We sell hobby flying gear under our own brand, and want a palm-sized first-person-view quadcopter, made for us under contract.
Customers will fly and film with it in their homes, close to people and furniture, and will reuse the cells they already own.

1. Volume: 30,000 a year.
2. With its cell fitted, it goes into our existing carry case, 100 x 100 mm and 60 mm deep inside.
3. Take-off mass is 45 g at most, with cell and video set.
4. It flies on our 3.8 V, 300 mAh lithium cell: 52 x 11 x 6.5 mm, some up to 0.3 mm thinner, with a BT2.0 socket. The cell is changed by hand without tools and must not shift in flight.
5. A charge gives 0.044 h (about 158 s) of mixed flying at a mean draw of 26 W.
6. Full thrust is at least 2.5 times the take-off weight.
7. It carries our digital video set, about 9 g: a camera with a body 13.4 mm wide and 12.4 mm high (0.6 W), a 30 x 30 mm transmitter board with holes on a 25.5 mm square (4 W), and a rod antenna 27.5 mm long with a soft 4.7 mm sleeve.
8. The user can set the camera's upward angle at least from 15 to 30 degrees, and it stays where it is set.
9. The picture shows no shake from the rotors.
10. The blades are guarded all round at the sides, so that it can bump along a wall and fly on.
11. A fall from 1.5 m on to a wooden floor breaks nothing, nor does a finger that presses on its top near the nose with 15 N.
12. It is steered by a 2.4 GHz hobby radio, and its motors stop if the link is lost.
13. It is used in dry rooms at 10 to 35 °C.

**Design reasoning**

**What the needs come down to**

At the 45 g limit, 2.5 times the weight is 112 g of thrust, or 28 g a rotor. I design the frame for 0.4 N a rotor. A fall from 1.5 m that is stopped in about 5 mm means 1500 / 5 = 300 g. That puts 0.0083 x 300 x 9.81 = 24 N on the cell and 9 N on the 3.1 g camera. Light parts that bend suit this better than stiff ones.

**The largest rotors that the case takes**

Four rotors stand at the corners of a 49.5 mm square, a 70 mm wheelbase. Each turns in a guard ring 41.8 mm across its lip. The rings leave 7.7 mm between them, where the 6.3 mm rubber mounts of the canopy stand. The width is 2 x 41.8 + 7.7 = 91.3 mm.

Stock 40 mm propellers would make each ring 5 mm wider. With the same gap, the craft would be 101.3 mm wide and miss the case. At the same speed and shape, thrust goes with the fourth power of the diameter. A 31 mm propeller would give 0.62 of the thrust, about 74 to 89 g in all, which is too little. So I take 35 mm.

**Thrust from an 0802 motor**

I estimate 30 to 36 g a rotor at 45,000 rpm, for 1.4 mN m. A bought 0802 outrunner of 19,500 rpm/V gives 0.49 mN m an ampere, so it needs 1.4 / 0.49 = 2.9 A. It is rated for 1.5 mN m, with 2 mN m for seconds. There is no gearing. The three-blade polycarbonate propeller has a 0.98 mm bore and is pressed on the 1 mm shaft. Two rotors turn each way, so that speed differences can yaw the craft. The controllers read speed from the back-EMF, which saves a sensor.

**One frame that also holds the cell**

Rings, struts, motor pads, board posts and cell cradle are one moulding in polypropylene, which is light and bends before it breaks. A flat plate with four separate rings would need joints at just the places that hit the wall. The ring's bore of 37.2 mm leaves 1.1 mm at the blade tips. Its 0.85 mm wall flares into a lip, which stiffens it and leads air in.

A plain tunnel for the cell, with 0.1 mm of play on each face, would let a thin cell rattle by 0.5 mm, and would need a core from the side. Instead two straps pass under the cell and two bars over it, side by side in plan, so two mould halves form them all. They bow toward the cell and stand 0.7 mm closer than its thickness. At 9.6 N/mm they grip with 6.7 N, and a cell 0.3 mm thinner with 3.8 N. A wall ahead of the cell sets its place and takes a nose-first crash.

The board posts are blind. The screw tips end 9.0 mm above the floor, the posts at 7.9 mm and the cell at 7.4 mm, so no screw can pierce the pouch.

**Keeping rotor shake out of the picture**

Camera, transmitter and antenna ride in a canopy that touches the frame only through four hollow silicone dampers. I estimate 1.6 N/mm for each. With about 12 g afloat, √(6400 / 0.012) / 2π gives about 116 Hz. Rubber is stiffer in quick motion, so I reckon with up to 140 Hz. The rotors hover at 23,000 to 25,000 rpm, or 383 Hz and more. At 140 Hz the canopy then passes 1 / ((383 / 140)² − 1), about 15 % of the shake.

The dampers could share the flight board's posts, 18.0 mm from the centre. At 25.2 mm they resist rocking twice as well, since that goes with the square of the distance.

The canopy is polypropylene too, with walls of 0.9 to 1.3 mm. A thermoformed shell could be lighter, but could not include the transmitter's screw bosses, the antenna's seat and the damper eyes. The antenna's sleeve is squeezed by 0.3 mm in that seat and needs no screw.

**Setting the camera's angle**

The camera snaps into a nylon bracket. Four M2 screws pass through arc slots in the hood's cheeks and clamp the bracket by friction. The slots end at 10 and 35 degrees. A single pivot screw a side would hold by friction at one small face; two screws 16 mm apart also give the clamp a lever.

**Current, boards and leads**

One cross-shaped FR4 board between the rings carries flight controller, four speed controllers, receiver and supplies. It stands on silicone grommets, which keep knocks and the motors' high-pitched noise from its gyroscope. They are too stiff to stop the rotors' own 383 Hz, so the controller has to filter that out. The video set takes 4.6 W, or 0.92 A at 5 V. The 3.3 V supply adds 0.2 A, so the step-up converter gives 1.12 A; its chip, a TPS61022, is made for about 3 A.

The controller holds the total to 15 A, the peak rating of the battery plug. Each motor has a three-pin plug under the board. Its pins are rated for 2 A and carry 1.2 A in the hover, but up to 4 A for seconds. That is twice their rating, so the plug stays open: the pins' heating has to be worked out and measured, and if it is too high, a larger plug or soldered wires must replace it.

The battery wires bow out beside the cell, with slack to draw the plug. The six-wire video lead lies in a loop between the boards, so that it can be plugged while the canopy is held clear.

**Tools for 30,000 a year**

Frame, canopy and bracket are injection moulded. The frame needs only two halves; the canopy and bracket need side cores for their slots and screw holes. Dampers and grommets are compression moulded, as soft silicone can be stretched off its core. The board is etched and reflowed. Motors, propellers, video set, cell, connectors and screws are bought.

**Building and servicing it**

Motors go on the frame first, screwed from below, then the board from above, then the motor plugs from below. The canopy is filled separately with dampers, camera, antenna and transmitter. Its video lead is plugged, and each damper's foot is tucked through a slit in the frame and drawn through. The propellers are pressed on with the motor pads backed from below. The cell slides in from behind and is plugged. To take out the flight board, the user must draw the four dampers out again.

**Check against the brief**

- Volume: the processes suit 30,000 a year. Not costed.
- Case: met, for 100 x 100 x 60 mm. It is 91.3 mm square, and 48.5 mm high at the lens shade with the camera at 35 degrees.
- Mass: to be weighed. The design figure is 36.8 g, and the slack up to 45 g covers leads and boards that come out heavier.
- Cell: met for fit and change by hand. The cradle, pressed flat, leaves 11.2 x 6.7 mm for 11 x 6.5 mm, and about 4 N slides the cell. The grip is to be tested, as polypropylene slackens under a steady load.
- Flight time: missed, by an amount to be tested. 3.8 x 0.3 / 26 = 0.044 h uses the whole charge, and the controller calls for landing at 3.3 V, before the cell is empty, so it falls somewhat short. Question to the buyer: is a shorter flight acceptable, as this cell holds no more?
- Thrust: 120 / 36.8 = 3.3 times the weight on the low estimate, and 120 / 45 = 2.7 at the mass limit; to be tested.
- Video set: met; all three pieces have seats and leads. The bracket grips the 13.4 mm camera at 13.36 mm, three screws hold the transmitter on its 25.5 mm square, and the antenna's 4.7 mm sleeve sits in a 4.4 mm bore.
- Camera angle: range met, 10 to 35 degrees where 15 to 30 are asked. The friction hold is to be tested.
- Shake: to be tested, as it rests on the dampers' stiffness.
- Guards: met at the sides, as the rings span 12 to 16.1 mm above the floor and the blades turn within that height. Whether a ring that bends at a wall stays clear of the blades, 1.1 mm away, is to be tested. The rings are open above and below, so a finger can still reach in there. Whoops of this size are commonly flown with such rings, but the pack and the guide must warn people to keep fingers and hair away, and to disarm the motors before they touch the craft.
- Fall: missed. Tail first, friction of about 0.3 x 2 x 6.7 = 4 N will not hold the cell against 24 N, and it may slide out. A catch behind the cell, opened by thumb, must take those 24 N. The cell's end offers it a rim of only 0.6 mm round the socket, and a tongue moulded on the cradle would pass under the rear board post, where it would need a core from the side. So the catch's shape, its hold on the frame and its bite on the cell's soft head have to be worked out and tried. Whether all else outlives the fall is to be tested.
- Finger press: to be tested. On free springs the front damper would sink 5.1 mm, but it has 2.9 mm of room inside, so it closes and the frame takes the load.
- Radio: the receiver is on board; the stop on a lost link is to be tested. There is no cut-off for a low cell, as it would stop the motors in the air, so a careless pilot can drain the cell too far. The craft has no height sensor to land by itself, so the pack and the guide must tell the pilot to land at the call, to draw the plug after every flight, and never to charge a cell that was drained flat or has swollen.
- Rooms at 10 to 35 °C: the materials suit them. Motor and board temperatures are to be tested.

**Open points**

Still to be worked out before release:
- the catch behind the cell, which the model that follows doesn't have
- the heating of the motor plugs' pins at 4 A

The buyer's answer on flight time holds up the release too.

design.py (build123d, millimetres) builds the pieces and their assembly, and ends with product, the parts list, where each made piece names the folder of its shop programs. Its other words: bodies: what moves as one, the first standing still; joins: how the copies of a body hold; joints: a tree, each at 0 in the pose drawn; holds_by: the pair that keeps a setting, or hand, or load; stops: copies that meet at the end of a range; cables: drawn only; order: each copy with the way it comes from, and how far; show: about six seconds of the product at work; yearly: how many are made in a year; spec: the ratings, loads, sizes and flows of such a product; drives: what moves each axis; tools: tool points with their payload; balances: it walks, flies, swims or balances. Part 1 of 2:

FILE: design.py
"""Brushless whoop quadcopter, 70 mm wheelbase, with a digital video unit in a floating canopy.

The nose points to -x and the craft's left side to -y; it stands on its battery cradle.
"""
import functools
import math
from bisect import bisect

from build123d import *


ON_BASE = (Align.CENTER, Align.CENTER, Align.MIN)
HANGING = (Align.CENTER, Align.CENTER, Align.MAX)

# Layout
WHEELBASE = 70
MOTOR_XY = WHEELBASE / 2 / math.sqrt(2)
STACK_PITCH = 25.5  # whoop board standard: four holes on a 25.5 mm square, here turned 45 degrees
STACK_R = STACK_PITCH / math.sqrt(2)
DAMPER_R = 25.2
QUARTERS = (0, 90, 180, 270)
# place, side in x and y, sense seen from above (1 is anticlockwise), angle of a blade
ROTORS = [("front left", -1, -1, -1, 61), ("front right", -1, 1, 1, 59), ("rear right", 1, 1, -1, 1), ("rear left", 1, -1, 1, -1)]

# Screws
SMALL_SCREW_D, PILOT_D = 1.4, 1.1
MOTOR_SCREW_L, BOARD_SCREW_L, VTX_SCREW_L, CAMERA_SCREW_L = 3, 7, 4, 5
TIP_ROOM = 0.5  # between a screw's tip and the floor of its hole

# Guard rings
RING_BORE_R, RING_WALL, RING_LIP_R, RING_LIP = 18.6, 0.85, 20.9, 0.7
RING_FOOT, RING_TOP = 12, 16.1
RING_DRAFT = 0.04
FLARE_R = RING_LIP_R - RING_BORE_R - RING_DRAFT
FLARE_Z = RING_TOP - FLARE_R

# Struts and motor pads, as at the rear right motor
STRUT_ANGLES = (-54, 17, 83.5, 152.5)
INNER_STRUT_SHIFT = 1.8
STRUT_FOOT_W, STRUT_TOP_W = 1.3, 1.65
PAD_FOOT, PAD_TOP, MOTOR_Z = 1.8, 3.4, 4.4
STRUT_FLAT_R, STRUT_BACK_R = 8, 20.5
STRUT_UPPER = [(STRUT_FLAT_R, PAD_TOP), (14.8, 4.7), (17.8, 8.4), (RING_BORE_R - 0.05, RING_FOOT + 0.1)]
STRUT_LOWER = [(STRUT_FLAT_R, PAD_FOOT), (14, 2.7), (19, 6.5), (STRUT_BACK_R, RING_FOOT + 1)]
PAD_R, PAD_HUB_R, PAD_LOBE_R, PAD_BLEND, PAD_HOLE_D = 3.9, 2.4, 1.95, 1.4, 2.7
MOTOR_PCD, MOTOR_TURN = 6.6, 48  # 08xx motor face: three M1.4 on a 6.6 mm circle
MOTOR_SCREW_CLEAR, MOTOR_SCREW_WELL, MOTOR_SCREW_Z = 1.5, 2.5, 3.2

# Bridges, damper webs and board posts
BRIDGE_WALL = 0.85
SIDE_BRIDGE, END_BRIDGE = [(34.1, -6.9), (35.5, 0), (34.1, 6.9)], [(36.9, -8.2), (35.4, 0), (36.9, 8.2)]
FRONT_BRIDGE_FOOT = 13.2
WEB_T, WEB_OUTLINE = 1, [(22.4, 5.6), (22.4, -5.6), (28.7, -5.6), (27.6, -0.8), (27.6, 0.8), (28.7, 5.6)]
EYE_D, EYE_SLIT, EYE_LEAD_IN = 3.2, 1.2, 0.25
WEB_EYE_D = 3.8
POST_D, POST_SEAT_D, POST_SEAT_T, POST_FOOT, POST_TOP = 2.9, 4.2, 0.8, 7.9, 12.2
RIB_T, RIB_FOOT = 0.9, 10.2

# Cell and cradle
CELL_L, CELL_W, CELL_H, CELL_REAR, CELL_HEAD_L = 52, 11, 6.5, 30.4, 4
CRADLE_WALL, CRADLE_PLAY = 0.8, 0.1
CRADLE_GRIP = 0.7  # straps and bars give 9.6 N/mm: 6.7 N on the cell, and 3.8 N on one that is 0.3 thinner
CRADLE_Y = CELL_W / 2 + CRADLE_PLAY
CRADLE_ROOF = CRADLE_WALL + CELL_H + 2 * CRADLE_PLAY
CRADLE_TOP = CRADLE_ROOF + CRADLE_WALL
BOW, BOW_HALF_W = CRADLE_PLAY + CRADLE_GRIP / 2, 4.7
STRAP_X, STRAP_W, BAR_X, BAR_W, RAIL_FOOT = 7.6, 3.8, 3, 4, 6.2
STOP_X, STOP_FOOT, STOP_HALF_W = CELL_L - CELL_REAR + RIB_T / 2, 5, 1.2

# Dampers and grommets
DAMPER_FOOT_D, DAMPER_FOOT_T, DAMPER_D, DAMPER_HEAD_D, DAMPER_HEAD_T, DAMPER_BORE = 6, 1, 6.3, 4.7, 1.2, 1.4
DAMPER_WALL, DAMPER_THROAT = 0.55, 2.6
DAMPER_SHOULDERS = (1, 0.7)  # radii below and above
CANOPY_FOOT, CANOPY_EYE_T = 20.1, 1.2
CANOPY_SLITS = (0, 90, 0, 270)  # the way that each eye opens; the front one opens rearward
GROMMET_D, GROMMET_WAIST, GROMMET_BORE, GROMMET_TOP = 4.3, 3, 1.5, 16
GROMMET_SQUEEZE = 0.2  # by the screw's head
PILOT_FLOOR = GROMMET_TOP - BOARD_SCREW_L - TIP_ROOM

# Flight board
BOARD_Z, BOARD_T = 13.5, 1
BOARD_ARM, BOARD_SHOULDER, BOARD_TIP_R, BOARD_NOTCH_R = 5.15, 14, 3, 3.6
MOTOR_SOCKET_AT, MOTOR_PIN_PITCH = (3.95, 12), 1.25  # Molex PicoBlade, 3 pins at 1.25 mm
MOTOR_PIN_HOLE, MOTOR_SOCKET_H, MOTOR_PLUG_OUT, PLUG_GRIP = 0.5, 4.2, 1, 0.03
VIDEO_SOCKET_H, VIDEO_PLUG_OUT = 2.9, 2
BATTERY_PADS, BATTERY_HOLE, AERIAL_PAD, AERIAL_HOLE = (15, 2.7), 1.5, (-13.3, -3.8), 0.5
SETUP_SOCKET_X = 11.4  # JST SH, 4 pins at 1.0 mm, under the board and behind the rear strap
VIDEO_SOCKET_AT, VIDEO_PIN_PITCH = (-9.6, 4.5), 1  # JST SH, 6 pins at 1.0 mm; the middle of its mouth

# Motor, from its mounting face
SHAFT_D, SHAFT_END, SHAFT_TIP = 1, -0.9, 11.9
BELL_D, BAND_FOOT, BAND_TOP, BAND_WALL, BELL_RIM, BELL_SPOKES, BELL_TOP = 10.4, 2.9, 6.1, 0.35, 6.6, 7.4, 7.7
BASE_T, BASE_LOBE_R, COLLAR_D, COLLAR_TOP, TUBE_D, TUBE_TOP = 0.8, 1.45, 2.1, 1.9, 2.5, 5.95
TERMINAL_T, SLEEVE_FROM, SLEEVE_TO, LEAD_Z = 0.5, 4.2, 7.7, 1.4
STATOR_D, STATOR_FOOT, STATOR_H, TEETH, POLES, AIR_GAP = 8.1, 3.5, 2, 9, 12, 0.15
BUSH_D, BUSH_L, WASHER_T, CLIP_T, CLIP_GROOVE_D = 1.8, 1.6, 0.15, 0.2, 0.8
YOKE_D, TOOTH_W, BUSH_PLAY, END_PLAY = 3.8, 0.8, 0.03, 0.03
SPOKE_TURN = 48

# Propeller, from the bell's top
PROP_D, HUB_D, HUB_H = 35, 5.3, 4.1
PROP_GRIP, PROP_LEAD_IN = 0.02, 0.3  # 37 MPa round the bore, well under the yield of PC
HUB_POCKET_R, HUB_POCKET_DEEP, HUB_RIB = (1.2, 1.9), 1.8, 0.8
BLADE_ROWS = [  # radius; leading edge y, z; trailing edge y, z; greatest thickness
    (1.4, 1.9, 3.3, -0.9, 0.7, 1),
    (2.9, 3.3, 3.45, -1.1, 0.55, 0.9),
    (4.6, 4.5, 3.5, -1.2, 0.5, 0.75),
    (6.6, 5.3, 3.45, -1.25, 0.55, 0.65),
    (9, 5.4, 3.3, -1.3, 0.7, 0.55),
    (11.7, 4.5, 2.95, -1.4, 0.9, 0.5),
    (14.7, 3.1, 2.55, -1.55, 1.15, 0.42),
    (17.8, 1.7, 2.2, -1.8, 1.4, 0.35),
]
BLADE_CAMBER, BLADE_NOSE, BLADE_TAIL = 0.05, 0.28, 0.22  # camber as a share of the chord; thickness at the two edges
BLADE_FULLNESS = (0, 0.8, 1, 0.9, 0.68, 0.37, 0)  # from edge to edge

# Camera, about its tilt axis, looking to -x
CAMERA_AT, CAMERA_TILT, TILT_RANGE = (-20.6, 0, 33.3), 25, (10, 35)
CAMERA_W, CAMERA_H, CAMERA_CORNER_R, CAMERA_BACK = 13.4, 12.4, 8.1, 6.5
BARREL_D, BARREL_BACK, BARREL_FACE, BEZEL_D, LENS_D = 14.1, -3.9, -9.6, 12.1, 5.9
SHADE_R, PETAL_TIP, PETAL_TIP_W, PETAL_ROOT_W, PETAL_WALL = 8.85, -13.9, 5.8, 12.4, 0.65
EAR_FACE, EAR_FOOT, COVE_X = -10.3, 4.2, -11.6
RIDGE_ANGLES, RIDGE_X, RIDGE_H, RIDGE_R, RIDGE_BEND = (34, 146, 214, 326), -8.5, 0.75, 1, 1.7
CAMERA_SCREW_PITCH, CAMERA_PILOT_D = 16, 1.6  # M2 side screws, 16 mm apart
BRACKET_BOSS_D, BRACKET_BOSS_FROM, BOSS_FOOT = {1: 5, -1: 3.8}, 3.5, 4.8  # the upper and the lower boss
BRACKET_WALL, BRACKET_BACK, BRACKET_GRIP, BRACKET_DRAFT = 0.65, 1.2, 0.02, 0.04
TONGUE_W, TONGUE_END, SLIT_W, BARB, BARB_L, BARB_PLAY = 4, 5.6, 1, 0.3, 1.1, 0.15
GRIP_RIB_R, GRIP_RIB_BITE, GRIP_RIB_PITCH = 0.5, 0.15, 5.6
BRACKET_HALF_W = {1: 7.36, -1: 7.5}  # at the upper and the lower screw
SLOT_W, RECESS_W, RECESS_Y = 2.15, 3.9, 8.35
CAMERA_PILOT_FLOOR = RECESS_Y - CAMERA_SCREW_L - TIP_ROOM
PILOT_CAP_Y = CAMERA_PILOT_FLOOR - BRACKET_WALL  # a low cone at each boss's foot closes the screw's hole

# Transmitter and antenna
VTX_SIDE, VTX_T, VTX_TOP, VTX_HOLE_D, VTX_BOSS_D = 30, 0.9, 24.1, 1.6, 3
VTX_SHIELD_T, VTX_CLAMP_AT, VTX_CONNECTOR_H = 0.6, (-7.7, 4.7), 1.3
VTX_SCREWS, VTX_SOCKET_Y = (0, 90, 270), 9.7
ANTENNA_TIP, ANTENNA_RISE = (24.2, 0, 41.4), 25.5
ANTENNA_L, ANTENNA_SLEEVE_L, ANTENNA_SLEEVE_D, ANTENNA_ROD_D, ANTENNA_TIP_D = 27.5, 16.6, 4.7, 2.9, 2.4
ANTENNA_GRIP, SEAT_HALF_W, SEAT_FOOT = 0.3, 3.85, 26.6
SEAT_X, SADDLE_X, TROUGH_X = -1.2, (3.4, 4.7), 8
TUNNEL_ROOF = (37.5, 36.3)  # its height at the seat's front and at the saddle

# Canopy. A row: x, wall, height of the crown, then (y, z) from the roof's crease down one side.
CANOPY_ROWS = [
    (-37, 1.3, 50.6, (4.6, 50.3), (6.9, 50.0), (8.6, 48.6), (8.65, 45.0), (8.75, 39.2), (8.85, 33.8), (7.4, 27.05), (3.6, 27.05)),
    (-28, 1.3, 50.0, (4.6, 49.7), (6.9, 49.4), (8.65, 48.0), (8.7, 44.0), (8.8, 36.0), (8.9, 27.9), (8.2, 22.55), (4.2, 22.55)),
    (-23, 1.3, 48.7, (4.6, 48.4), (6.9, 48.1), (8.72, 46.9), (8.75, 43.0), (8.8, 35.0), (9.0, 25.0), (8.8, 21.0), (5.4, 21.0)),
    (-19, 1.3, 47.1, (4.6, 46.8), (6.9, 46.5), (8.7, 45.25), (8.75, 41.0), (8.85, 33.5), (9.0, 24.0), (9.1, 20.3), (7.0, 19.3)),
    (-15, 1.3, 45.5, (4.7, 45.2), (6.9, 44.9), (8.7, 43.5), (8.8, 39.3), (8.9, 32.0), (9.2, 25.0), (10.5, 20.2), (11.5, 18.0)),
    (-11, 1.1, 43.8, (4.9, 43.5), (7.0, 43.2), (8.7, 41.8), (8.85, 37.0), (9.05, 31.0), (11.0, 26.0), (15.5, 20.7), (17.5, 17.0)),
    (-8.8, 1, 42.9, (5.1, 42.6), (7.1, 42.3), (8.75, 40.8), (8.95, 35.6), (9.6, 30.7), (13.6, 26.0), (18.6, 21.2), (20.9, 17.0)),
    (-6.4, 0.9, 40.2, (7.3, 39.2), (8.2, 38.3), (8.9, 36.8), (9.45, 34.0), (11.2, 30.4), (16.8, 26.1), (21.6, 21.6), (24.1, 17.0)),
    (-5, 0.9, 39.7, (7.7, 38.5), (8.5, 37.5), (9.2, 35.9), (10.2, 33.2), (13.0, 30.2), (18.5, 26.3), (23.0, 22.0), (25.5, 17.0)),
    (-2.5, 0.9, 39.0, (7.75, 37.6), (8.7, 36.5), (10.0, 34.8), (12.0, 32.5), (16.0, 29.9), (21.5, 26.4), (25.6, 22.3), (28.0, 17.0)),
    (0, 1, 38.4, (7.7, 37.1), (8.9, 36.0), (10.6, 34.4), (13.2, 32.4), (18.0, 29.9), (23.5, 26.7), (27.8, 22.6), (30.5, 17.0)),
    (3, 1, 37.8, (7.65, 36.5), (8.9, 35.5), (10.8, 34.2), (13.5, 32.5), (18.0, 30.0), (23.2, 26.7), (27.3, 22.4), (30.0, 17.0)),
    (6, 0.9, 37.1, (7.55, 35.9), (8.8, 35.0), (10.7, 33.9), (13.4, 32.4), (17.4, 30.4), (21.8, 27.1), (25.2, 22.4), (27.8, 17.0)),
    (9, 0.9, 36.4, (7.3, 35.2), (8.4, 34.4), (10.1, 33.4), (12.5, 32.2), (15.8, 30.6), (19.2, 27.5), (22.2, 22.6), (24.2, 17.0)),
    (12.5, 0.9, 35.4, (6.8, 34.3), (7.8, 33.5), (9.1, 32.5), (10.8, 31.3), (12.9, 29.7), (15.1, 26.8), (17.2, 22.3), (18.7, 17.0)),
    (16, 0.9, 34.3, (6.2, 33.2), (7.1, 32.3), (8.0, 31.3), (9.0, 30.0), (10.1, 28.2), (11.2, 25.6), (12.4, 21.6), (13.4, 16.8)),
    (20, 0.9, 32.7, (5.5, 31.7), (6.2, 30.9), (7.0, 29.9), (7.6, 28.5), (8.2, 26.8), (8.8, 24.3), (9.4, 20.8), (10.0, 16.4)),
    (25, 0.9, 30.4, (4.8, 29.5), (5.4, 28.8), (6.0, 27.8), (6.5, 26.5), (6.9, 25.0), (7.3, 22.8), (7.7, 19.6), (8.1, 15.6)),
    (32, 0.9, 26.5, (3.9, 25.8), (4.4, 25.2), (4.9, 24.3), (5.2, 23.2), (5.5, 21.9), (5.8, 20.1), (6.1, 17.6), (6.4, 14.4)),
    (38, 0.9, 22.9, (3.1, 22.3), (3.5, 21.8), (3.9, 21.1), (4.2, 20.1), (4.4, 19.0), (4.6, 17.5), (4.8, 15.6), (5.1, 13.2)),
    (43, 0.9, 19.6, (2.4, 19.1), (2.8, 18.7), (3.1, 18.0), (3.3, 17.2), (3.5, 16.2), (3.7, 15.1), (3.9, 13.7), (4.1, 12.0)),
]
ROW_STEP, CANOPY_WALL = 1.5, 0.9
SHOULDER_X = (-8.8, -6.4)  # the rows at the hood's shoulder and at its foot, where the roof breaks
MOUTH = [(-17.6, 46.8), (-20.5, 45.8), (-23.7, 44.5), (-26.4, 42.5), (-28.4, 40), (-30.1, 36.7), (-31.7, 33), (-33.1, 29.7), (-34, 27.2), (-34.3, 25.2)]
ARCH = [(-21.3, 22, 2.5), (-18.4, 25.8, 4), (-14.3, 32.1, 3.5), (-2.4, 32.4, 2.4)]  # corners with their radii
LIP_R = 0.35  # on the mouth's outer and inner edge
NOSE_EDGE = [(-45, 22.3)]
LEG_REAR = [(3, 22.7), (4.8, 24.3), (6.8, 26.3), (9.5, 28.3), (14.5, 28.8), (20, 27.8), (30, 24.3), (36.5, 21.7), (42, 19.4)]
LEG_TAPER = [(2.8, 26.3), (4.4, 23.6), (9.4, 18.3)]  # the leg's rear edge seen from above
TAIL_X, TAIL_W, TAIL_R, TAIL_HOLLOW_X = 40.4, 7.6, 2.4, 37.5
HOOD_SPLIT, HOOD_BORE, HOOD_DRAFT, CHIN_X, BROW_X, BROW_FOOT = -21.5, 7.54, 0.6, -32, -19.35, 45.6
CHIN = [(-37, 28.1), (-28.5, 23.6)]  # x and height of the chin's upper face
CHIN_R, BROW_R = 3.5, 2.7  # the mouth's inner corners
YOKE_FRONT, YOKE_FRONT_W, YOKE_ROOT = -27.7, 8, (-25, -21.7)
YOKE = [(2.9, CANOPY_FOOT), (7, 21.3), (8.05, 22.5), (8.05, 23.3), (2.9, CANOPY_FOOT + CANOPY_EYE_T)]
FOOT_D, FOOT_WELL_D, END_EYE_D = 6.5, 4.85, 5.6
TOE_D, TOE_TOP_D, TOE_WALL_H, TOE_H = 6.6, 5.4, 1.4, 2.3
TAIL_WELL_X, TAIL_WELL, TAIL_WELL_OPEN = 26.3, (4, 2.85), 26.8
WINDOW = [(2.7, 10.2), (9.6, 9.1), (4.3, 17.6), (2, 16)]
WINDOW_PLANE = dict(origin=(4.5, 13.5, 32.2), x_dir=(1, 0, -0.12), z_dir=(0.12, 0.62, 1))
DIMPLE, DIMPLE_DEEP = [(1.2, 18.3), (3.9, 19.3), (1.9, 22.1), (0.7, 21.6)], 0.22
SCOOP_X, SCOOP = 10.2, (5.3, 3.1)

# Battery plug: BT2.0, two 1 mm banana pins; its wires leave forward, over its shroud
PLUG_X, PLUG_Z = 34, 3.85  # the middle of its mouth
PLUG_W, PLUG_H, SHROUD_L, SHROUD_WALL, KEY_BEVEL = 6.2, 4.7, 5.8, 0.35, 1.1
CAP_W, CAP_H, CAP_L, CAP_RIB = 7.5, 6.4, 3.1, (1.2, 0.2)  # the rib's length, and how far it stands out
PLUG_PIN_D, PLUG_PIN_PITCH, PLUG_PIN_L, BATTERY_WIRE_D = 1, 3.2, 3.6, 1.4
NOSE_L, NOSE_PLAY = 4.6, 0.05
CELL_Z = (CRADLE_WALL + CRADLE_ROOF) / 2


def polar(r, angle):
    return r * math.cos(math.radians(angle)), r * math.sin(math.radians(angle))


def rounded_polygon(points, radius):
    with BuildSketch(mode=Mode.PRIVATE) as sketch:
        Polygon(*points, align=None)
        fillet(sketch.vertices(), radius)
    return sketch.sketch


def both_sides(points):
    """A half outline (y, z), closed by its mirror image."""
    return [*points, *((-y, z) for y, z in reversed(points))]


# ---------------------------------------------------------------- frame


def duct_throat():
    """The air's way through a guard ring, down to the ring's foot."""
    with BuildPart(mode=Mode.PRIVATE) as throat:
        with BuildSketch(Plane.XZ):
            with BuildLine():
                Polyline((RING_LIP_R, RING_TOP), (RING_LIP_R, RING_TOP + 1), (0, RING_TOP + 1), (0, RING_FOOT), (RING_BORE_R, RING_FOOT), (RING_BORE_R + RING_DRAFT, FLARE_Z))
                RadiusArc((RING_BORE_R + RING_DRAFT, FLARE_Z), (RING_LIP_R, RING_TOP), FLARE_R)
            make_face()
        revolve(axis=Axis.Z)
    return throat.part


def strut_bowl():
    """The bowl that the struts are strips of."""
    with BuildPart(mode=Mode.PRIVATE) as bowl:
        with BuildSketch(Plane.XZ):
            with BuildLine():
                Polyline(STRUT_UPPER[0], (PAD_HUB_R, PAD_TOP), (PAD_HUB_R, PAD_FOOT), STRUT_LOWER[0])
                Spline(*STRUT_LOWER, tangents=[(1, 0), (0.02, 1)])
                Polyline(STRUT_LOWER[-1], (STRUT_BACK_R + 0.05, RING_TOP - 0.5), (STRUT_UPPER[-1][0], RING_TOP - 0.5), STRUT_UPPER[-1])
                Spline(*STRUT_UPPER, tangents=[(1, 0), (0.1, 1)])
            make_face()
        revolve(axis=Axis.Z)
    return bowl.part


def drafted_strip(foot_w, top_w, length, foot=PAD_FOOT - 1):
    """A strip along +x that narrows downward."""
    with BuildPart(mode=Mode.PRIVATE) as strip:
        with BuildSketch(Plane.YZ):
            Polygon(*both_sides([(foot_w / 2, foot), (top_w / 2, RING_TOP)]), align=None)
        extrude(amount=length)
    return strip.part


def make_duct():
    """The rear right guard ring with its struts and motor pad, about the motor's axis."""
    struts = [Rot(Z=angle) for angle in STRUT_ANGLES] + [Rot(Z=225) * Pos(0, INNER_STRUT_SHIFT)]
    reach = RING_LIP_R + 3.6
    with BuildPart(mode=Mode.PRIVATE) as duct:
        # struts, and the web that carries the inner one on to the cradle
        add(strut_bowl())
        with BuildSketch(Plane(struts[-1].position, x_dir=(-1, -1, 0), z_dir=(-1, 1, 0))):
            Polygon((19, 7.4), (reach, RAIL_FOOT), (reach, CRADLE_TOP), (RING_LIP_R + 0.6, RING_FOOT - 0.5), (RING_LIP_R + 0.05, RING_TOP - 0.5), (19, RING_TOP - 0.5), align=None)
        extrude(amount=1, both=True)
        strips = [place * drafted_strip(STRUT_FOOT_W, STRUT_TOP_W, reach + 1) for place in struts]
        add(strips[0].fuse(*strips[1:]), mode=Mode.INTERSECT)
        # flared ring
        with BuildSketch(Plane.XZ):
            with BuildLine():
                wall = RING_BORE_R + RING_WALL
                Polyline((wall + RING_DRAFT, FLARE_Z + 0.15), (wall, RING_FOOT), (RING_BORE_R, RING_FOOT), (RING_BORE_R, RING_TOP), (RING_LIP_R, RING_TOP), (RING_LIP_R, RING_TOP - RING_LIP))
                RadiusArc((wall + RING_DRAFT, FLARE_Z + 0.15), (RING_LIP_R, RING_TOP - RING_LIP), FLARE_R - RING_WALL)
            make_face()
        revolve(axis=Axis.Z)
        # pad, blended into the struts
        with BuildSketch(Plane.XY.offset(PAD_FOOT)) as pad:
            Circle(PAD_R)
            with Locations(*struts):
                Rectangle(STRUT_FLAT_R - 0.5, STRUT_FOOT_W - 0.1, align=(Align.MIN, Align.CENTER))
            fillet([v for v in pad.vertices() if abs(math.hypot(v.X, v.Y) - PAD_R) < 1e-4 and abs(v.Y) > 1e-4], PAD_BLEND)
        extrude(amount=PAD_TOP - PAD_FOOT)
        with BuildSketch(Plane.XY.offset(PAD_FOOT)):
            Circle(PAD_HUB_R + 0.1)
            with PolarLocations(MOTOR_PCD / 2, 3, MOTOR_TURN):
                Circle(PAD_LOBE_R)
        extrude(amount=MOTOR_Z - PAD_FOOT)
        with Locations((0, 0, PAD_FOOT)):
            Cylinder(PAD_HOLE_D / 2, MOTOR_Z, align=ON_BASE, mode=Mode.SUBTRACT)
            with PolarLocations(MOTOR_PCD / 2, 3, MOTOR_TURN):
                Cylinder(MOTOR_SCREW_CLEAR / 2, MOTOR_Z, align=ON_BASE, mode=Mode.SUBTRACT)
                Cylinder(MOTOR_SCREW_WELL / 2, MOTOR_SCREW_Z - PAD_FOOT, align=ON_BASE, mode=Mode.SUBTRACT)
    return duct.part


def make_bridge(arc, foot):
    """A curved wall from ring to ring, on the +x side."""
    with BuildPart(mode=Mode.PRIVATE) as bridge:
        with BuildSketch(Plane.XY.offset(RING_TOP)):
            with BuildLine(mode=Mode.PRIVATE) as line:
                ThreePointArc(*arc)
            trace(line.line, BRIDGE_WALL + 0.06)
        extrude(amount=foot - RING_TOP, taper=0.8)
    return bridge.part


def make_rib(x, foot, foot_half_w):
    """A wall across the gap between two rings; its ends rise under their lips."""
    ring_y, lip_y = (MOTOR_XY - math.sqrt(radius ** 2 - (MOTOR_XY - x) ** 2) for radius in (RING_BORE_R + 0.3, RING_LIP_R))
    with BuildPart(mode=Mode.PRIVATE) as rib:
        with BuildSketch(Plane.YZ.offset(x)):
            Polygon(*both_sides([(foot_half_w, foot), (lip_y, RIB_FOOT), (ring_y, RING_FOOT), (ring_y, RING_TOP - 0.3), (lip_y - 0.25, RING_TOP - 0.3), (lip_y - 0.7, POST_TOP)]), align=None)
        extrude(amount=1, both=True)
        add(Pos(x, -10) * Rot(Z=90) * drafted_strip(RIB_T, RIB_T + 0.02 * (RING_TOP - foot), 20, foot - 1), mode=Mode.INTERSECT)
    return rib.part


def make_mount():
    """What stands between two rings, on the +x side: the damper's slit eye, and the board post on its rib."""
    with BuildPart(mode=Mode.PRIVATE) as mount:
        add(make_rib(STACK_R, RIB_FOOT, POST_D / 4))
        # the post is blind, so that no screw reaches the cell
        with Locations((STACK_R, 0, POST_TOP)):
            Cylinder(POST_SEAT_D / 2, POST_SEAT_T, align=HANGING)
            Cone(POST_D / 2 - 0.04, POST_D / 2, POST_TOP - POST_FOOT, align=HANGING)
            Cylinder(PILOT_D / 2, POST_TOP - PILOT_FLOOR, align=HANGING, mode=Mode.SUBTRACT)
        with BuildSketch(Plane.XY.offset(RING_TOP)):
            Polygon(*WEB_OUTLINE, align=None)
            with Locations((DAMPER_R, 0)):
                Circle(WEB_EYE_D / 2, mode=Mode.SUBTRACT)
                Rectangle(DAMPER_D, EYE_SLIT, align=(Align.MIN, Align.CENTER), mode=Mode.SUBTRACT)
        extrude(amount=-WEB_T)
        with Locations((DAMPER_R, 0, RING_TOP)):
            Cone(WEB_EYE_D / 2, WEB_EYE_D / 2 + EYE_LEAD_IN, EYE_LEAD_IN, align=HANGING, mode=Mode.SUBTRACT)
    return mount.part


def make_cell_stop():
    """The wall that the cell is pushed up to, tied to the front post by a fin."""
    with BuildPart(mode=Mode.PRIVATE) as stop:
        add(make_rib(STOP_X, STOP_FOOT, STOP_HALF_W))
        with BuildSketch(Plane.YZ.offset(STOP_X)):
            Polygon(*both_sides([(RIB_T / 2 - 0.05, POST_FOOT + 0.3), (RIB_T / 2, POST_TOP)]), align=None)
        extrude(amount=STACK_R + PILOT_D - STOP_X)
        mirror(about=Plane.YZ, mode=Mode.REPLACE)
    return stop.part


def bow(z, way):
    """The arch by which a face at z bows toward the cell, up (1) or down (-1), and what lies behind it."""
    with BuildSketch(mode=Mode.PRIVATE) as arch:
        with BuildLine():
            ThreePointArc((-BOW_HALF_W, z), (0, z + way * BOW), (BOW_HALF_W, z))
            Polyline((BOW_HALF_W, z), (BOW_HALF_W, z - way * CRADLE_WALL / 4), (-BOW_HALF_W, z - way * CRADLE_WALL / 4), (-BOW_HALF_W, z))
        make_face()
    return arch.sketch


def cradle_bore():
    """The section that the cell lies in, open above."""
    return rounded_polygon(both_sides([(CRADLE_Y, CRADLE_WALL), (CRADLE_Y + 0.11, CRADLE_TOP + 2)]), 0.8) - bow(CRADLE_WALL, 1)


def make_cradle():
    """Two straps under the cell and two bars over it, side by side in plan so that they mould without side cores.
    All four bow toward the cell: they are the leaf springs that hold it, and it presses them flat."""
    outer = CRADLE_Y + CRADLE_WALL
    with BuildPart(mode=Mode.PRIVATE) as cradle:
        with BuildSketch(Plane.YZ) as loop:
            Polygon(*both_sides([(outer, 0), (outer + 0.1, CRADLE_TOP)]), align=None)
            fillet(loop.vertices().group_by(Axis.Y)[0], 1.6)
            add([cradle_bore(), bow(0, 1)], mode=Mode.SUBTRACT)
        extrude(amount=STRAP_X + STRAP_W / 2 + 0.1, both=True)
        with BuildSketch(Plane.XZ):
            Polygon(*both_sides([(STRAP_X + STRAP_W / 2 - 0.1, -1), (STRAP_X + STRAP_W / 2 + 0.05, CRADLE_TOP + 1)]), align=None)
            Polygon(*both_sides([(STRAP_X - STRAP_W / 2 + 0.05, -2), (STRAP_X - STRAP_W / 2 - 0.1, RAIL_FOOT)]), align=None, mode=Mode.SUBTRACT)
        extrude(amount=2 * outer, both=True, mode=Mode.INTERSECT)
        with BuildSketch(Plane.YZ.offset(BAR_X), Plane.YZ.offset(-BAR_X)):
            Polygon(*both_sides([(outer - 0.1, CRADLE_ROOF), (outer - 0.1, CRADLE_TOP)]), align=None)
            add(bow(CRADLE_ROOF, -1))
            add(bow(CRADLE_TOP, -1), mode=Mode.SUBTRACT)
        extrude(amount=BAR_W / 2, both=True)
    return cradle.part


@functools.cache
def make_frame():
    with BuildPart() as frame:
        with Locations((MOTOR_XY, MOTOR_XY)):
            add(make_duct())
        mirror(about=Plane.XZ)
        mirror(about=Plane.YZ)
        add([Rot(Z=angle) * make_bridge(arc, foot) for angle, arc, foot in
             zip(QUARTERS, (END_BRIDGE, SIDE_BRIDGE) * 2, (RING_FOOT, RING_FOOT, FRONT_BRIDGE_FOOT, RING_FOOT))])
        with PolarLocations(0, 4):
            add(make_mount())
        add([make_cradle(), make_cell_stop()])
        with GridLocations(2 * MOTOR_XY, 2 * MOTOR_XY, 2, 2):
            add(duct_throat(), mode=Mode.SUBTRACT)
    return frame.part


# ---------------------------------------------------------------- canopy


def row_at(x):
    """The canopy's row at x, on smooth curves through the given rows that never overshoot them. Only the roof breaks, at the shoulder."""
    rows = [(*row[:3], *(v for point in row[3:] for v in point)) for row in CANOPY_ROWS]
    rates = [[(v - u) / (b[0] - a[0]) for u, v in zip(a, b)] for a, b in zip(rows, rows[1:])]
    slopes = [rates[0], *([2 * p * q / (p + q) if p * q > 0 else 0 for p, q in zip(a, b)] for a, b in zip(rates, rates[1:])), rates[-1]]
    k = min(max(bisect([row[0] for row in rows], x) - 1, 0), len(rows) - 2)
    h = rows[k + 1][0] - rows[k][0]
    t = (x - rows[k][0]) / h
    roof = 7  # a row's numbers up to the roof's edge
    ends = [rates[k][:roof] + slopes[i][roof:] if rows[i][0] in SHOULDER_X else slopes[i] for i in (k, k + 1)]
    return [(1 + 2 * t) * (1 - t) ** 2 * a + t * (1 - t) ** 2 * h * p + t * t * (3 - 2 * t) * b + t * t * (t - 1) * h * q
            for a, b, p, q in zip(rows[k], rows[k + 1], *ends)]


@functools.cache
def skin_points(x):
    """The outer skin at x: crown, middle of the roof and crease, then the side with the row's corners cut."""
    _, _, crown, *flat = row_at(x)
    crease, *side = [Vector(x, y, z) for y, z in zip(flat[::2], flat[1::2])]
    cut = [a + (b - a) * f for a, b in zip([crease, *side], side) for f in (0.25, 0.75)]
    return [Vector(x, 0, crown), Vector(x, crease.Y / 2, crown - (crown - crease.Z) / 4), crease, *cut[1:], side[-1]]


def section(x, walls):
    """The closed outline at x, so many walls under the skin."""
    points, right = skin_points(x), []
    ways = [(b - a).normalized() for a, b in zip(points, points[1:])]
    for k, point in enumerate(points):
        across = ways[k - 1] + ways[min(k, len(ways) - 1)] if k else Vector(0, 1, 0)
        normal = (skin_points(x + 1)[k] - skin_points(x - 1)[k]).cross(across).normalized()
        outward = Vector(0, normal.Y, normal.Z)
        right.append(point - outward * (walls * row_at(x)[1] / max(outward.length ** 2, 0.4)))
    if walls:  # the room runs on downward, where the hood's skin turns in
        right[-4:] = [Vector(x, max(p.Y, right[-5].Y + 0.06 * (k + 1)), p.Z - 0.8 * k) for k, p in enumerate(right[-4:])]
    left = [Vector(x, -p.Y, p.Z) for p in right]
    spans = len(right) - 5
    knots = [0, 0, 0, *range(spans + 1), spans, spans, spans]
    return Wire([Edge.make_spline(left[2:0:-1] + right[:3], parameters=[0, 1, 2, 3, 4]), Edge.make_bspline(right[2:], knots, 3),
                 Edge.make_line(right[-1], left[-1]), Edge.make_bspline(left[:1:-1], knots, 3)])


@functools.cache
def hull(walls=0.0):
    """The canopy's body before it is trimmed; with walls, the room that far under its skin, behind the hood's bore."""
    breaks = (HOOD_SPLIT - 4, TAIL_HOLLOW_X) if walls else (CANOPY_ROWS[0][0], *SHOULDER_X, 0, CANOPY_ROWS[-1][0])
    lengths = []
    for first, last in zip(breaks, breaks[1:]):
        count = max(round((last - first) / ROW_STEP), 6)
        lengths.append(Solid.make_loft([section(first + (last - first) * k / count, walls) for k in range(count + 1)]))
    if walls:  # its ceiling is level under the brow, so that the lip keeps its thickness there
        return lengths[0].split(Plane.YZ.offset(HOOD_SPLIT)).split(Plane.XY.offset(BROW_FOOT + 1 - walls), Keep.BOTTOM)
    return lengths[0].fuse(*lengths[1:])


def under_edge(nose):
    """All that lies under the canopy's lower edge, seen from the side; nose: that edge's points ahead of the arch."""
    leg_x = ARCH[-1][0]
    with BuildPart(mode=Mode.PRIVATE) as below:
        with BuildSketch(Plane.XZ) as side:
            with BuildLine():
                Polyline((60, LEG_REAR[-1][1]), (60, 0), (nose[0][0], 0), *nose, *(corner[:2] for corner in ARCH), (leg_x + 0.15, CANOPY_FOOT), (LEG_REAR[0][0] - 0.05, CANOPY_FOOT), LEG_REAR[0])
                Spline(*LEG_REAR)
                Line(LEG_REAR[-1], (60, LEG_REAR[-1][1]))
            make_face()
            for x, z, radius in ARCH:
                fillet(side.vertices().sort_by_distance((x, z))[0], radius)
        extrude(amount=50, both=True)
    return below.part


def before_mouth(floor=CANOPY_FOOT + 1):
    """All that lies ahead of the hood's mouth, down to floor."""
    with BuildPart(mode=Mode.PRIVATE) as ahead:
        with BuildSketch(Plane.XZ.offset(-50)):
            with BuildLine():
                Spline(*MOUTH)
                Polyline(MOUTH[-1], (MOUTH[-1][0], CANOPY_FOOT), (-60, CANOPY_FOOT), (-60, 60), (MOUTH[0][0], 60), MOUTH[0])
            make_face()
        extrude(amount=100, dir=(0, -1, 0))
        split(bisect_by=Plane.XY.offset(floor))
    return ahead.part


def hood_bore():
    """The hood's inside ahead of its roof: it opens upward, and runs out below between chin and cheeks."""
    low, high = CANOPY_FOOT - 3, 50
    half_w = {z: HOOD_BORE + (z - 26) * math.tan(math.radians(HOOD_DRAFT)) for z in (low, high)}
    (front, front_z), (back, back_z) = CHIN
    with BuildPart(mode=Mode.PRIVATE) as bore:
        with BuildSketch(Plane.YZ.offset(front)):
            Polygon(*both_sides([(y, z) for z, y in half_w.items()]), align=None)
        extrude(amount=back + 3 - front)
        split(bisect_by=Plane((front, 0, front_z), z_dir=(front_z - back_z, 0, back - front)))
        fillet([e for e in bore.edges() if abs(e.center().Y) > 1 and 0.5 < abs(e.tangent_at(0).X) < 0.99], CHIN_R)
        # behind the chin it runs from top to bottom, and its round corners end the lip at the brow
        with BuildSketch(Plane.XY.offset(high)) as plan:
            Polygon(*((x, y) for y, x in both_sides([(4.4, CHIN_X - 0.25), (half_w[high], back - 0.2), (half_w[high], BROW_X)])), align=None)
            fillet(plan.vertices().group_by(Axis.X)[-1], BROW_R)
        extrude(amount=high - low, dir=(0, 0, -1), taper=HOOD_DRAFT)
    return bore.part


def antenna_plane():
    """At the antenna's foot, with z along the antenna."""
    x, z = polar(1, ANTENNA_RISE)
    return Plane(Vector(ANTENNA_TIP) - Vector(x, 0, z) * ANTENNA_L, x_dir=(0, 1, 0), z_dir=(x, 0, z))


def antenna_bore():
    """It squeezes the antenna's soft sleeve."""
    return Solid.make_cylinder((ANTENNA_SLEEVE_D - ANTENNA_GRIP) / 2, 60, antenna_plane())


def antenna_trough(half_w, deep, front):
    """A U along the antenna, open upward, that begins at x = front."""
    with BuildPart(mode=Mode.PRIVATE) as trough:
        with BuildSketch(antenna_plane().offset(-5)):
            with BuildLine():
                Polyline(*both_sides([(half_w, 0), (half_w + 0.3, 12)]))
                EllipticalCenterArc((0, 0), half_w, deep, start_angle=180, arc_size=180)
            make_face()
        extrude(amount=ANTENNA_SLEEVE_L + 10)
        split(bisect_by=Plane((front, 0, antenna_plane().origin.Z), z_dir=(1, 0, 0.02)))
    return trough.part


def antenna_tunnel(reach=4):
    """The room over the antenna's foot, open toward the nose. Its floor runs out level, and stops the foot."""
    foot, half_w = antenna_plane().origin, SEAT_HALF_W - CANOPY_WALL
    saddle_z = foot.Z + (SADDLE_X[0] - foot.X) * math.tan(math.radians(ANTENNA_RISE))
    with BuildPart(mode=Mode.PRIVATE) as tunnel:
        with BuildSketch(Plane.XZ):
            Polygon((-reach, foot.Z), (foot.X, foot.Z), (SADDLE_X[0], saddle_z), (SADDLE_X[0], TUNNEL_ROOF[1]), (SEAT_X - 0.5, TUNNEL_ROOF[0]), (-reach, TUNNEL_ROOF[0]), align=None)
        extrude(amount=half_w, both=True)
        with BuildSketch(antenna_plane()):
            Circle((ANTENNA_SLEEVE_D - ANTENNA_GRIP) / 2)
        extrude(amount=reach, dir=(-1, 0, 0))
    return tunnel.part


def antenna_seat():
    """Two walls hang from the roof. Between them a cup bears the antenna's foot, a saddle presses on its sleeve, and a trough bears it under the roof's opening."""
    half_w, (saddle_front, saddle_back), saddle_foot = SEAT_HALF_W - CANOPY_WALL, SADDLE_X, SEAT_FOOT + 5.2
    # a window in the floor, under and behind the saddle
    with BuildPart(mode=Mode.PRIVATE) as window:
        with BuildSketch(Plane.XZ):
            Polygon((saddle_front - 0.2, SEAT_FOOT), (saddle_front - 0.1, saddle_foot), (saddle_back, saddle_foot), (saddle_back + 0.15, 40), (TROUGH_X - 0.2, 40), (TROUGH_X + 0.1, SEAT_FOOT), align=None)
        extrude(amount=SEAT_HALF_W, both=True)
        with BuildSketch(Plane.YZ):
            Polygon(*both_sides([(half_w + 0.17, SEAT_FOOT - 1), (half_w - 0.1, 41)]), align=None)
        extrude(amount=2 * TROUGH_X, mode=Mode.INTERSECT)
    with BuildPart(mode=Mode.PRIVATE) as seat:
        add(antenna_trough(SEAT_HALF_W, ANTENNA_SLEEVE_D / 2 + CANOPY_WALL, SEAT_X))
        split(bisect_by=Plane.XY.offset(SEAT_FOOT))
        add([antenna_tunnel(), window.part], mode=Mode.SUBTRACT)
    return seat.part


def antenna_scoop(more=0.0):
    """The oval opening in the roof, down to the antenna's axis."""
    with BuildPart(mode=Mode.PRIVATE) as scoop:
        for z, grow in ((30, more - 0.9), (42, more + 0.9)):
            with BuildSketch(Plane.XY.offset(z)), Locations((SCOOP_X, 0)):
                Ellipse(SCOOP[0] + grow, SCOOP[1] + grow)
        loft()
        split(bisect_by=Plane(antenna_plane().origin, z_dir=antenna_plane().y_dir).offset(-0.3 - more))
    return scoop.part


def tail_well(more=0.0, floor=CANOPY_FOOT + CANOPY_EYE_T):
    """The well through which the rear damper is pulled."""
    with BuildPart(mode=Mode.PRIVATE) as well:
        for z in (floor, 35):
            grow = more + (z - 27) * 0.03
            with BuildSketch(Plane.XY.offset(z)), Locations((TAIL_WELL_X, 0)):
                Ellipse(TAIL_WELL[0] + grow, TAIL_WELL[1] + grow)
        loft()
    return well.part


def leg_window():
    """The right leg's window, with its bevelled edge."""
    plane = Plane(**WINDOW_PLANE)
    middle = sum((Vector(p) for p in WINDOW), Vector()) / len(WINDOW)
    with BuildPart(mode=Mode.PRIVATE) as window:
        for rise, grow in ((-2.2, -0.25), (1.6, 0.65)):
            corners = [Vector(p) + (Vector(p) - middle).normalized() * grow for p in WINDOW]
            on_slope = [plane.to_local_coords(Axis(p, (0, 0, 1)).intersect(plane)) for p in corners]
            with BuildSketch(Plane(plane.origin + (0, 0, rise), plane.x_dir, plane.z_dir)):
                add(rounded_polygon([(p.X, p.Y) for p in on_slope], 0.7 + grow / 2))
        loft()
    return window.part


def leg_dimple():
    """The shallow panel under the right leg's window."""
    with BuildPart(mode=Mode.PRIVATE) as dimple:
        with BuildSketch(Plane.XY.offset(VTX_TOP)):
            add(rounded_polygon(DIMPLE, 0.5))
        extrude(amount=10)
        add(hull(DIMPLE_DEEP / row_at(DIMPLE[0][0])[1]), mode=Mode.SUBTRACT)
    return dimple.part


def camera_slots(reach=3):
    """Through the right cheek: an arc slot for each screw, in a recess for its head."""
    with BuildPart(mode=Mode.PRIVATE) as slots:
        for side in (1, -1):
            arc = Edge.make_circle(CAMERA_SCREW_PITCH / 2, start_angle=90 * side - TILT_RANGE[1], end_angle=90 * side - TILT_RANGE[0])
            for width, y in ((SLOT_W, HOOD_BORE - 1), (RECESS_W, RECESS_Y)):
                with BuildSketch(Plane.XZ.offset(-y)), Locations((CAMERA_AT[0], CAMERA_AT[2])):
                    SlotArc(arc, width)
                extrude(amount=y - RECESS_Y - reach)
    return slots.part


def toe(height=9):
    """The round end of the right leg."""
    return Pos(0, DAMPER_R, CANOPY_FOOT) * Solid.make_cone(FOOT_D / 2, FOOT_D / 2 + height / 90, height)


def yoke():
    """The bar behind the chin's opening, from cheek to cheek; it holds the front damper's eye."""
    with BuildPart(mode=Mode.PRIVATE) as bar:
        with BuildSketch(Plane.YZ):
            Polygon(*both_sides(YOKE), align=None)
        extrude(amount=YOKE_FRONT)
        with BuildSketch():
            Polygon(*((x, y) for y, x in both_sides([(YOKE_FRONT_W / 2, YOKE_FRONT), *((YOKE[2][0], x) for x in YOKE_ROOT)])), align=None)
        extrude(amount=2 * CANOPY_FOOT, dir=(0, 0, 1), mode=Mode.INTERSECT)
    return bar.part


def with_mirror(shape):
    return [shape, shape.mirror(Plane.XZ)]


def canopy_room():
    """All that is hollow under the skin and below its edge; bosses and seats stand in it."""
    with BuildPart(mode=Mode.PRIVATE) as room:
        add([hull(1), under_edge(NOSE_EDGE)])
        add(with_mirror(toe()), mode=Mode.SUBTRACT)
        # transmitter bosses
        with Locations(*((*polar(STACK_R, angle), VTX_TOP) for angle in VTX_SCREWS)):
            Cone(VTX_BOSS_D / 2, VTX_BOSS_D / 2 + 0.3, 12, align=ON_BASE, mode=Mode.SUBTRACT)
        add(antenna_seat(), mode=Mode.SUBTRACT)
        # the front half of the tail's well, and the rear eye under it
        add(tail_well(CANOPY_WALL, CANOPY_FOOT).split(Plane((TAIL_WELL_OPEN, 0, CANOPY_FOOT), z_dir=(1, 0, 0.02)), Keep.BOTTOM), mode=Mode.SUBTRACT)
        with Locations((DAMPER_R, 0, CANOPY_FOOT)):
            Cylinder(END_EYE_D / 2, CANOPY_EYE_T, align=ON_BASE, mode=Mode.SUBTRACT)
    return room.part

def plan_trim():
    """What is cut from the ends of the tail and the legs, seen from above."""
    with BuildPart(mode=Mode.PRIVATE) as trim:
        with BuildSketch(Plane.XY.offset(10)), Locations((TAIL_X - TAIL_R, 0)):
            Rectangle(10, 20, align=(Align.MIN, Align.CENTER))
            RectangleRounded(2 * TAIL_R, TAIL_W, TAIL_R - 0.01, mode=Mode.SUBTRACT)
        extrude(amount=20)
        with BuildSketch(Plane.XY.offset(10), mode=Mode.PRIVATE) as beyond_toe:
            Polygon((-7, DAMPER_R), (0, DAMPER_R), *LEG_TAPER, (LEG_TAPER[-1][0], DAMPER_R + 8), (-7, DAMPER_R + 8), align=None)
        add(with_mirror(extrude(beyond_toe.sketch, 18.5, (0, 0, 1), mode=Mode.PRIVATE) - toe()))
    return trim.part


@functools.cache
def make_canopy():
    with BuildPart() as canopy:
        # the hood's mouth, with an even round lip
        add(hull())
        add(before_mouth(), mode=Mode.SUBTRACT)
        add(hood_bore(), mode=Mode.SUBTRACT)
        fillet(canopy.faces().filter_by(GeomType.EXTRUSION).edges(), LIP_R)
        # shell, trimmed at the toes and the tail
        add(canopy_room(), mode=Mode.SUBTRACT)
        add(plan_trim(), mode=Mode.SUBTRACT)
        # a bevelled rim round each side damper's head
        with Locations(*((0, side * DAMPER_R, CANOPY_FOOT) for side in (1, -1))):
            add(turned([(0, 0), (TOE_D / 2, 0), (TOE_D / 2 + 0.02, TOE_WALL_H), (TOE_TOP_D / 2, TOE_H), (0, TOE_H)]))
        add(yoke())
        # openings in roof, legs and cheeks
        add([tail_well(), antenna_scoop()], mode=Mode.SUBTRACT)
        add(antenna_bore(), mode=Mode.SUBTRACT)
        add(with_mirror(leg_window()) + with_mirror(camera_slots()), mode=Mode.SUBTRACT)
        add(with_mirror(leg_dimple()), mode=Mode.SUBTRACT)
        # wells for the dampers' heads, and the eyes, whose slits flare to let the necks in
        with Locations(*((*polar(DAMPER_R, angle), CANOPY_FOOT + CANOPY_EYE_T) for angle in QUARTERS[1::2])):
            Cone(FOOT_WELL_D / 2, FOOT_WELL_D / 2 + 0.1, 8, align=ON_BASE, mode=Mode.SUBTRACT)
        with BuildSketch(Plane.XY.offset(CANOPY_FOOT - 1)), Locations(*(Pos(polar(DAMPER_R, angle)) * Rot(Z=slit) for angle, slit in zip(QUARTERS, CANOPY_SLITS))):
            Circle(EYE_D / 2)
            Polygon(*((x, y) for y, x in both_sides([(EYE_SLIT / 2, 0), (EYE_SLIT / 2, FOOT_WELL_D / 2 + 0.1), (EYE_SLIT / 2 + 2 * EYE_LEAD_IN, FOOT_D / 2 + 0.4)])), align=None)
        extrude(amount=4.5, mode=Mode.SUBTRACT)
        with Locations(*((*polar(STACK_R, angle), VTX_TOP) for angle in VTX_SCREWS)):
            Cylinder(PILOT_D / 2, VTX_SCREW_L, align=ON_BASE, mode=Mode.SUBTRACT)
    return canopy.part


# ---------------------------------------------------------------- rubber mounts


def turned(points):
    """A solid of revolution about z, from its (radius, z) outline."""
    with BuildPart(mode=Mode.PRIVATE) as part:
        with BuildSketch(Plane.XZ):
            Polygon(*points, align=None)
        revolve(axis=Axis.Z)
    return part.part


def make_damper():
    """A flat foot, a neck for the frame's eye, a thin hollow barrel, a neck for the canopy's eye, and a head; z = 0 on the frame's web."""
    bore, throat, foot, neck, web_neck = (d / 2 for d in (DAMPER_BORE, DAMPER_THROAT, DAMPER_FOOT_D, EYE_D, WEB_EYE_D))
    radius, room, barrel = DAMPER_D / 2, DAMPER_D / 2 - DAMPER_WALL, CANOPY_FOOT - RING_TOP
    sole, head = -WEB_T - DAMPER_FOOT_T, barrel + CANOPY_EYE_T + DAMPER_HEAD_T
    low, high = DAMPER_SHOULDERS
    with BuildPart() as damper:
        with BuildSketch(Plane.XZ) as outline:
            Polygon((throat, sole), (foot, sole), (foot, -WEB_T), (web_neck, -WEB_T), (web_neck, 0), (radius, 0), (radius, barrel), (neck, barrel),
                    (neck, head - DAMPER_HEAD_T), (DAMPER_HEAD_D / 2, head - DAMPER_HEAD_T), (DAMPER_HEAD_D / 2, head), (bore, head),
                    (bore, barrel - DAMPER_WALL), (room, barrel - DAMPER_WALL), (room, DAMPER_WALL), (throat, DAMPER_WALL), align=None)
            for corner, size in (((radius, 0), low), ((radius, barrel), high), ((room, DAMPER_WALL), low - 0.45), ((room, barrel - DAMPER_WALL), high - 0.4), ((DAMPER_HEAD_D / 2, head), 0.2), ((foot, sole), 0.25)):
                fillet(outline.vertices().sort_by_distance(corner)[0], size)
        revolve(axis=Axis.Z)
    return damper.part


def make_grommet():
    """Its waist sits in the flight board; z = 0 on the post."""
    under, over, top = BOARD_Z - POST_TOP, BOARD_Z + BOARD_T - POST_TOP, GROMMET_TOP + GROMMET_SQUEEZE - POST_TOP
    with BuildPart() as grommet:
        with BuildSketch(Plane.XZ) as outline:
            Polygon((GROMMET_BORE / 2, 0), (GROMMET_D / 2, 0), (GROMMET_D / 2, under), (GROMMET_WAIST / 2, under), (GROMMET_WAIST / 2, over), (GROMMET_D / 2, over),
                    (GROMMET_D / 2, top), (GROMMET_BORE / 2, top), align=None)
            fillet([outline.vertices().sort_by_distance((GROMMET_D / 2, z))[0] for z in (0, top)], 0.5)
        revolve(axis=Axis.Z)
    return grommet.part


# ---------------------------------------------------------------- propellers, bought like the motors: the stock 35 mm size of this class


def camber_point(row, t):
    """On the blade's mean line, from its leading edge (0) to its trailing edge (1)."""
    radius, lead_y, lead_z, trail_y, trail_z, _ = row
    return Vector(radius, lead_y + (trail_y - lead_y) * t, lead_z + (trail_z - lead_z) * t + BLADE_CAMBER * (lead_y - trail_y) * 4 * t * (1 - t))


def blade_section(row):
    """A thin cambered aerofoil, thickest at a third of its chord."""
    lead, trail = camber_point(row, 0), camber_point(row, 1)
    across = (trail - lead).cross(Vector(-1, 0, 0)).normalized()
    first, last = BLADE_NOSE / 2 / (trail - lead).length, 1 - BLADE_TAIL / 2 / (trail - lead).length
    steps = range(len(BLADE_FULLNESS))
    shares = [k / steps[-1] for k in steps]
    halves = [((BLADE_NOSE + (BLADE_TAIL - BLADE_NOSE) * t) * (1 - full) + row[-1] * full) / 2 for t, full in zip(shares, BLADE_FULLNESS)]
    upper, lower = ([camber_point(row, first + (last - first) * t) + across * side * half for t, half in zip(shares, halves)] for side in (1, -1))
    return Wire([Edge.make_spline(upper, parameters=list(steps)), Edge.make_three_point_arc(upper[-1], trail, lower[-1]),
                 Edge.make_spline(lower[::-1], parameters=list(steps)), Edge.make_three_point_arc(lower[0], lead, upper[0])])


@functools.cache
def make_propeller_ccw():
    with BuildPart() as propeller:
        add(Solid.make_loft([blade_section(row) for row in BLADE_ROWS]))
        Cylinder(PROP_D / 2, 3 * HUB_H, mode=Mode.INTERSECT)
        add([Rot(Z=angle) * propeller.part for angle in (120, 240)])
        Cone(HUB_D / 2 - 0.04, HUB_D / 2, HUB_H, align=ON_BASE)
        fillet(propeller.edges().filter_by(GeomType.CIRCLE).group_by(Axis.Z)[-1], 0.25)
        # three pockets round the shaft's sleeve
        with BuildSketch(Plane.XY.offset(HUB_H)) as pockets:
            Circle(HUB_POCKET_R[1])
            Circle(HUB_POCKET_R[0], mode=Mode.SUBTRACT)
            with PolarLocations(0, 3):
                Rectangle(HUB_D, HUB_RIB, align=(Align.MIN, Align.CENTER), mode=Mode.SUBTRACT)
            fillet(pockets.vertices(), 0.2)
        extrude(amount=-HUB_POCKET_DEEP, mode=Mode.SUBTRACT)
        # a full round bore grips the 1 mm motor shaft; it has a lead-in
        bore = (SHAFT_D - PROP_GRIP) / 2
        Cylinder(bore, HUB_H, align=ON_BASE, mode=Mode.SUBTRACT)
        Cone(bore + PROP_LEAD_IN, bore, PROP_LEAD_IN, align=ON_BASE, mode=Mode.SUBTRACT)
    return propeller.part


def make_propeller_cw():
    with BuildPart() as propeller:
        add(make_propeller_ccw())
        mirror(about=Plane.XZ, mode=Mode.REPLACE)
    return propeller.part


# ---------------------------------------------------------------- motor, bought whole; its lead leaves toward -x


def tube(outer, inner, foot, top):
    with BuildPart() as part:
        with BuildSketch(Plane.XY.offset(foot)):
            Circle(outer / 2)
            Circle(inner / 2, mode=Mode.SUBTRACT)
        extrude(amount=top - foot)
    return part.part


def three_lobes():
    with BuildSketch(mode=Mode.PRIVATE) as lobes:
        Circle(2.2)
        with PolarLocations(MOTOR_PCD / 4, 3):
            SlotCenterToCenter(MOTOR_PCD / 2, 2 * BASE_LOBE_R)
    return lobes.sketch


def make_motor_base():
    with BuildPart() as base:
        extrude(three_lobes(), BASE_T)
        Cylinder(TUBE_D / 2, TUBE_TOP, align=ON_BASE)
        Cylinder(TUBE_D / 2 + 0.3, STATOR_FOOT, align=ON_BASE)
        Cylinder(BUSH_D / 2, TUBE_TOP, align=ON_BASE, mode=Mode.SUBTRACT)
        with PolarLocations(MOTOR_PCD / 2, 3):
            Cylinder(COLLAR_D / 2, COLLAR_TOP, align=ON_BASE)
            Cylinder(SMALL_SCREW_D / 2, COLLAR_TOP, align=ON_BASE, mode=Mode.SUBTRACT)
    return base.part


def make_motor_terminal_board():
    with BuildPart() as board:
        with BuildSketch(Plane.XY.offset(BASE_T)):
            add(three_lobes())
            Rectangle(SLEEVE_FROM, 3, align=(Align.MAX, Align.CENTER))
            Circle(TUBE_D / 2 + 0.3, mode=Mode.SUBTRACT)
            with PolarLocations(MOTOR_PCD / 2, 3):
                Circle(COLLAR_D / 2, mode=Mode.SUBTRACT)
        extrude(amount=TERMINAL_T)
        # the shrink sleeve over the three solder joints
        for reach, wide, high in ((SLEEVE_TO - 1.5, 3.9, 1.9), (SLEEVE_TO, 3.2, 1.4)):
            with BuildSketch(Plane.YZ.offset(-SLEEVE_FROM)), Locations((0, LEAD_Z)):
                RectangleRounded(wide, high, 0.5)
            extrude(amount=SLEEVE_FROM - reach)
    return board.part


def make_motor_stator():
    with BuildPart() as stator:
        with BuildSketch(Plane.XY.offset(STATOR_FOOT)):
            Circle(STATOR_D / 2)
            Circle(STATOR_D / 2 - 0.35, mode=Mode.SUBTRACT)
            with PolarLocations(STATOR_D / 2, TEETH, 180 / TEETH):
                Rectangle(2, 0.55, mode=Mode.SUBTRACT)
            Circle(YOKE_D / 2)
            with PolarLocations(0, TEETH):
                Rectangle(STATOR_D / 2 - 0.2, TOOTH_W, align=(Align.MIN, Align.CENTER))
            Circle(TUBE_D / 2, mode=Mode.SUBTRACT)
        extrude(amount=STATOR_H)
    return stator.part


def make_motor_windings():
    """Nine coils and the turns that link them under the yoke."""
    with BuildPart() as coil:
        for radius, build in ((YOKE_D / 2 + 0.05, 0.22), (STATOR_D / 2 - 0.55, 0.6)):
            with BuildSketch(Plane.YZ.offset(radius)), Locations((0, STATOR_FOOT + STATOR_H / 2)):
                RectangleRounded(TOOTH_W + 2 * build, STATOR_H + 0.9 + build / 2, build)
        loft()
        with Locations((0, 0, STATOR_FOOT)):
            Box(STATOR_D, TOOTH_W, STATOR_H, align=ON_BASE, mode=Mode.SUBTRACT)
    with BuildPart() as windings:
        with PolarLocations(0, TEETH):
            add(coil.part)
        add(tube(YOKE_D + 0.7, YOKE_D - 0.2, STATOR_FOOT - 0.4, STATOR_FOOT - 0.1))
    return windings.part


def make_motor_bell():
    """A rim and a hub, joined by three V-shaped spokes."""
    rim, bore = BELL_D / 2, BELL_D / 2 - 0.95
    with BuildPart() as bell:
        add(turned([(1.2, BELL_SPOKES), (2.2, BELL_SPOKES), (bore + 0.3, BELL_RIM), (bore + 0.3, BELL_RIM - 0.5), (2.2, BELL_SPOKES - 0.55), (1.2, BELL_SPOKES - 0.55)]))
        with BuildSketch():
            Circle(1.9)
            with PolarLocations(0, 3):
                Polygon((0.6, -1.9), (bore + 0.4, -0.75), (bore + 0.4, 0.75), (0.6, 1.9), align=None)
                add(rounded_polygon([(1.75, -1.02), (3.75, -0.42), (3.75, 0.42), (1.75, 1.02)], 0.25), mode=Mode.SUBTRACT)
        extrude(amount=BELL_TOP, mode=Mode.INTERSECT)
        add(turned([(bore, BELL_RIM), (rim - 0.35, BELL_RIM), (rim, BAND_TOP + 0.2), (rim, BAND_TOP), (rim - BAND_WALL, BAND_TOP), (rim - BAND_WALL, BAND_TOP - 0.3), (bore, BAND_TOP - 0.3)]))
        add(tube(2.7, SHAFT_D, TUBE_TOP + 2 * WASHER_T + END_PLAY, BELL_TOP))
    return bell.part


def make_motor_magnets():
    """Twelve arcs in their bed of glue."""
    outer = BELL_D - 2 * BAND_WALL
    with BuildPart() as magnets:
        add(tube(outer, STATOR_D + 2 * AIR_GAP, BAND_FOOT + 0.3, BAND_TOP - 0.3))
        with PolarLocations(outer / 2 - 0.1, POLES):
            Box(1, 0.4, BAND_TOP, align=(Align.MAX, Align.CENTER, Align.MIN), mode=Mode.SUBTRACT)
    return magnets.part
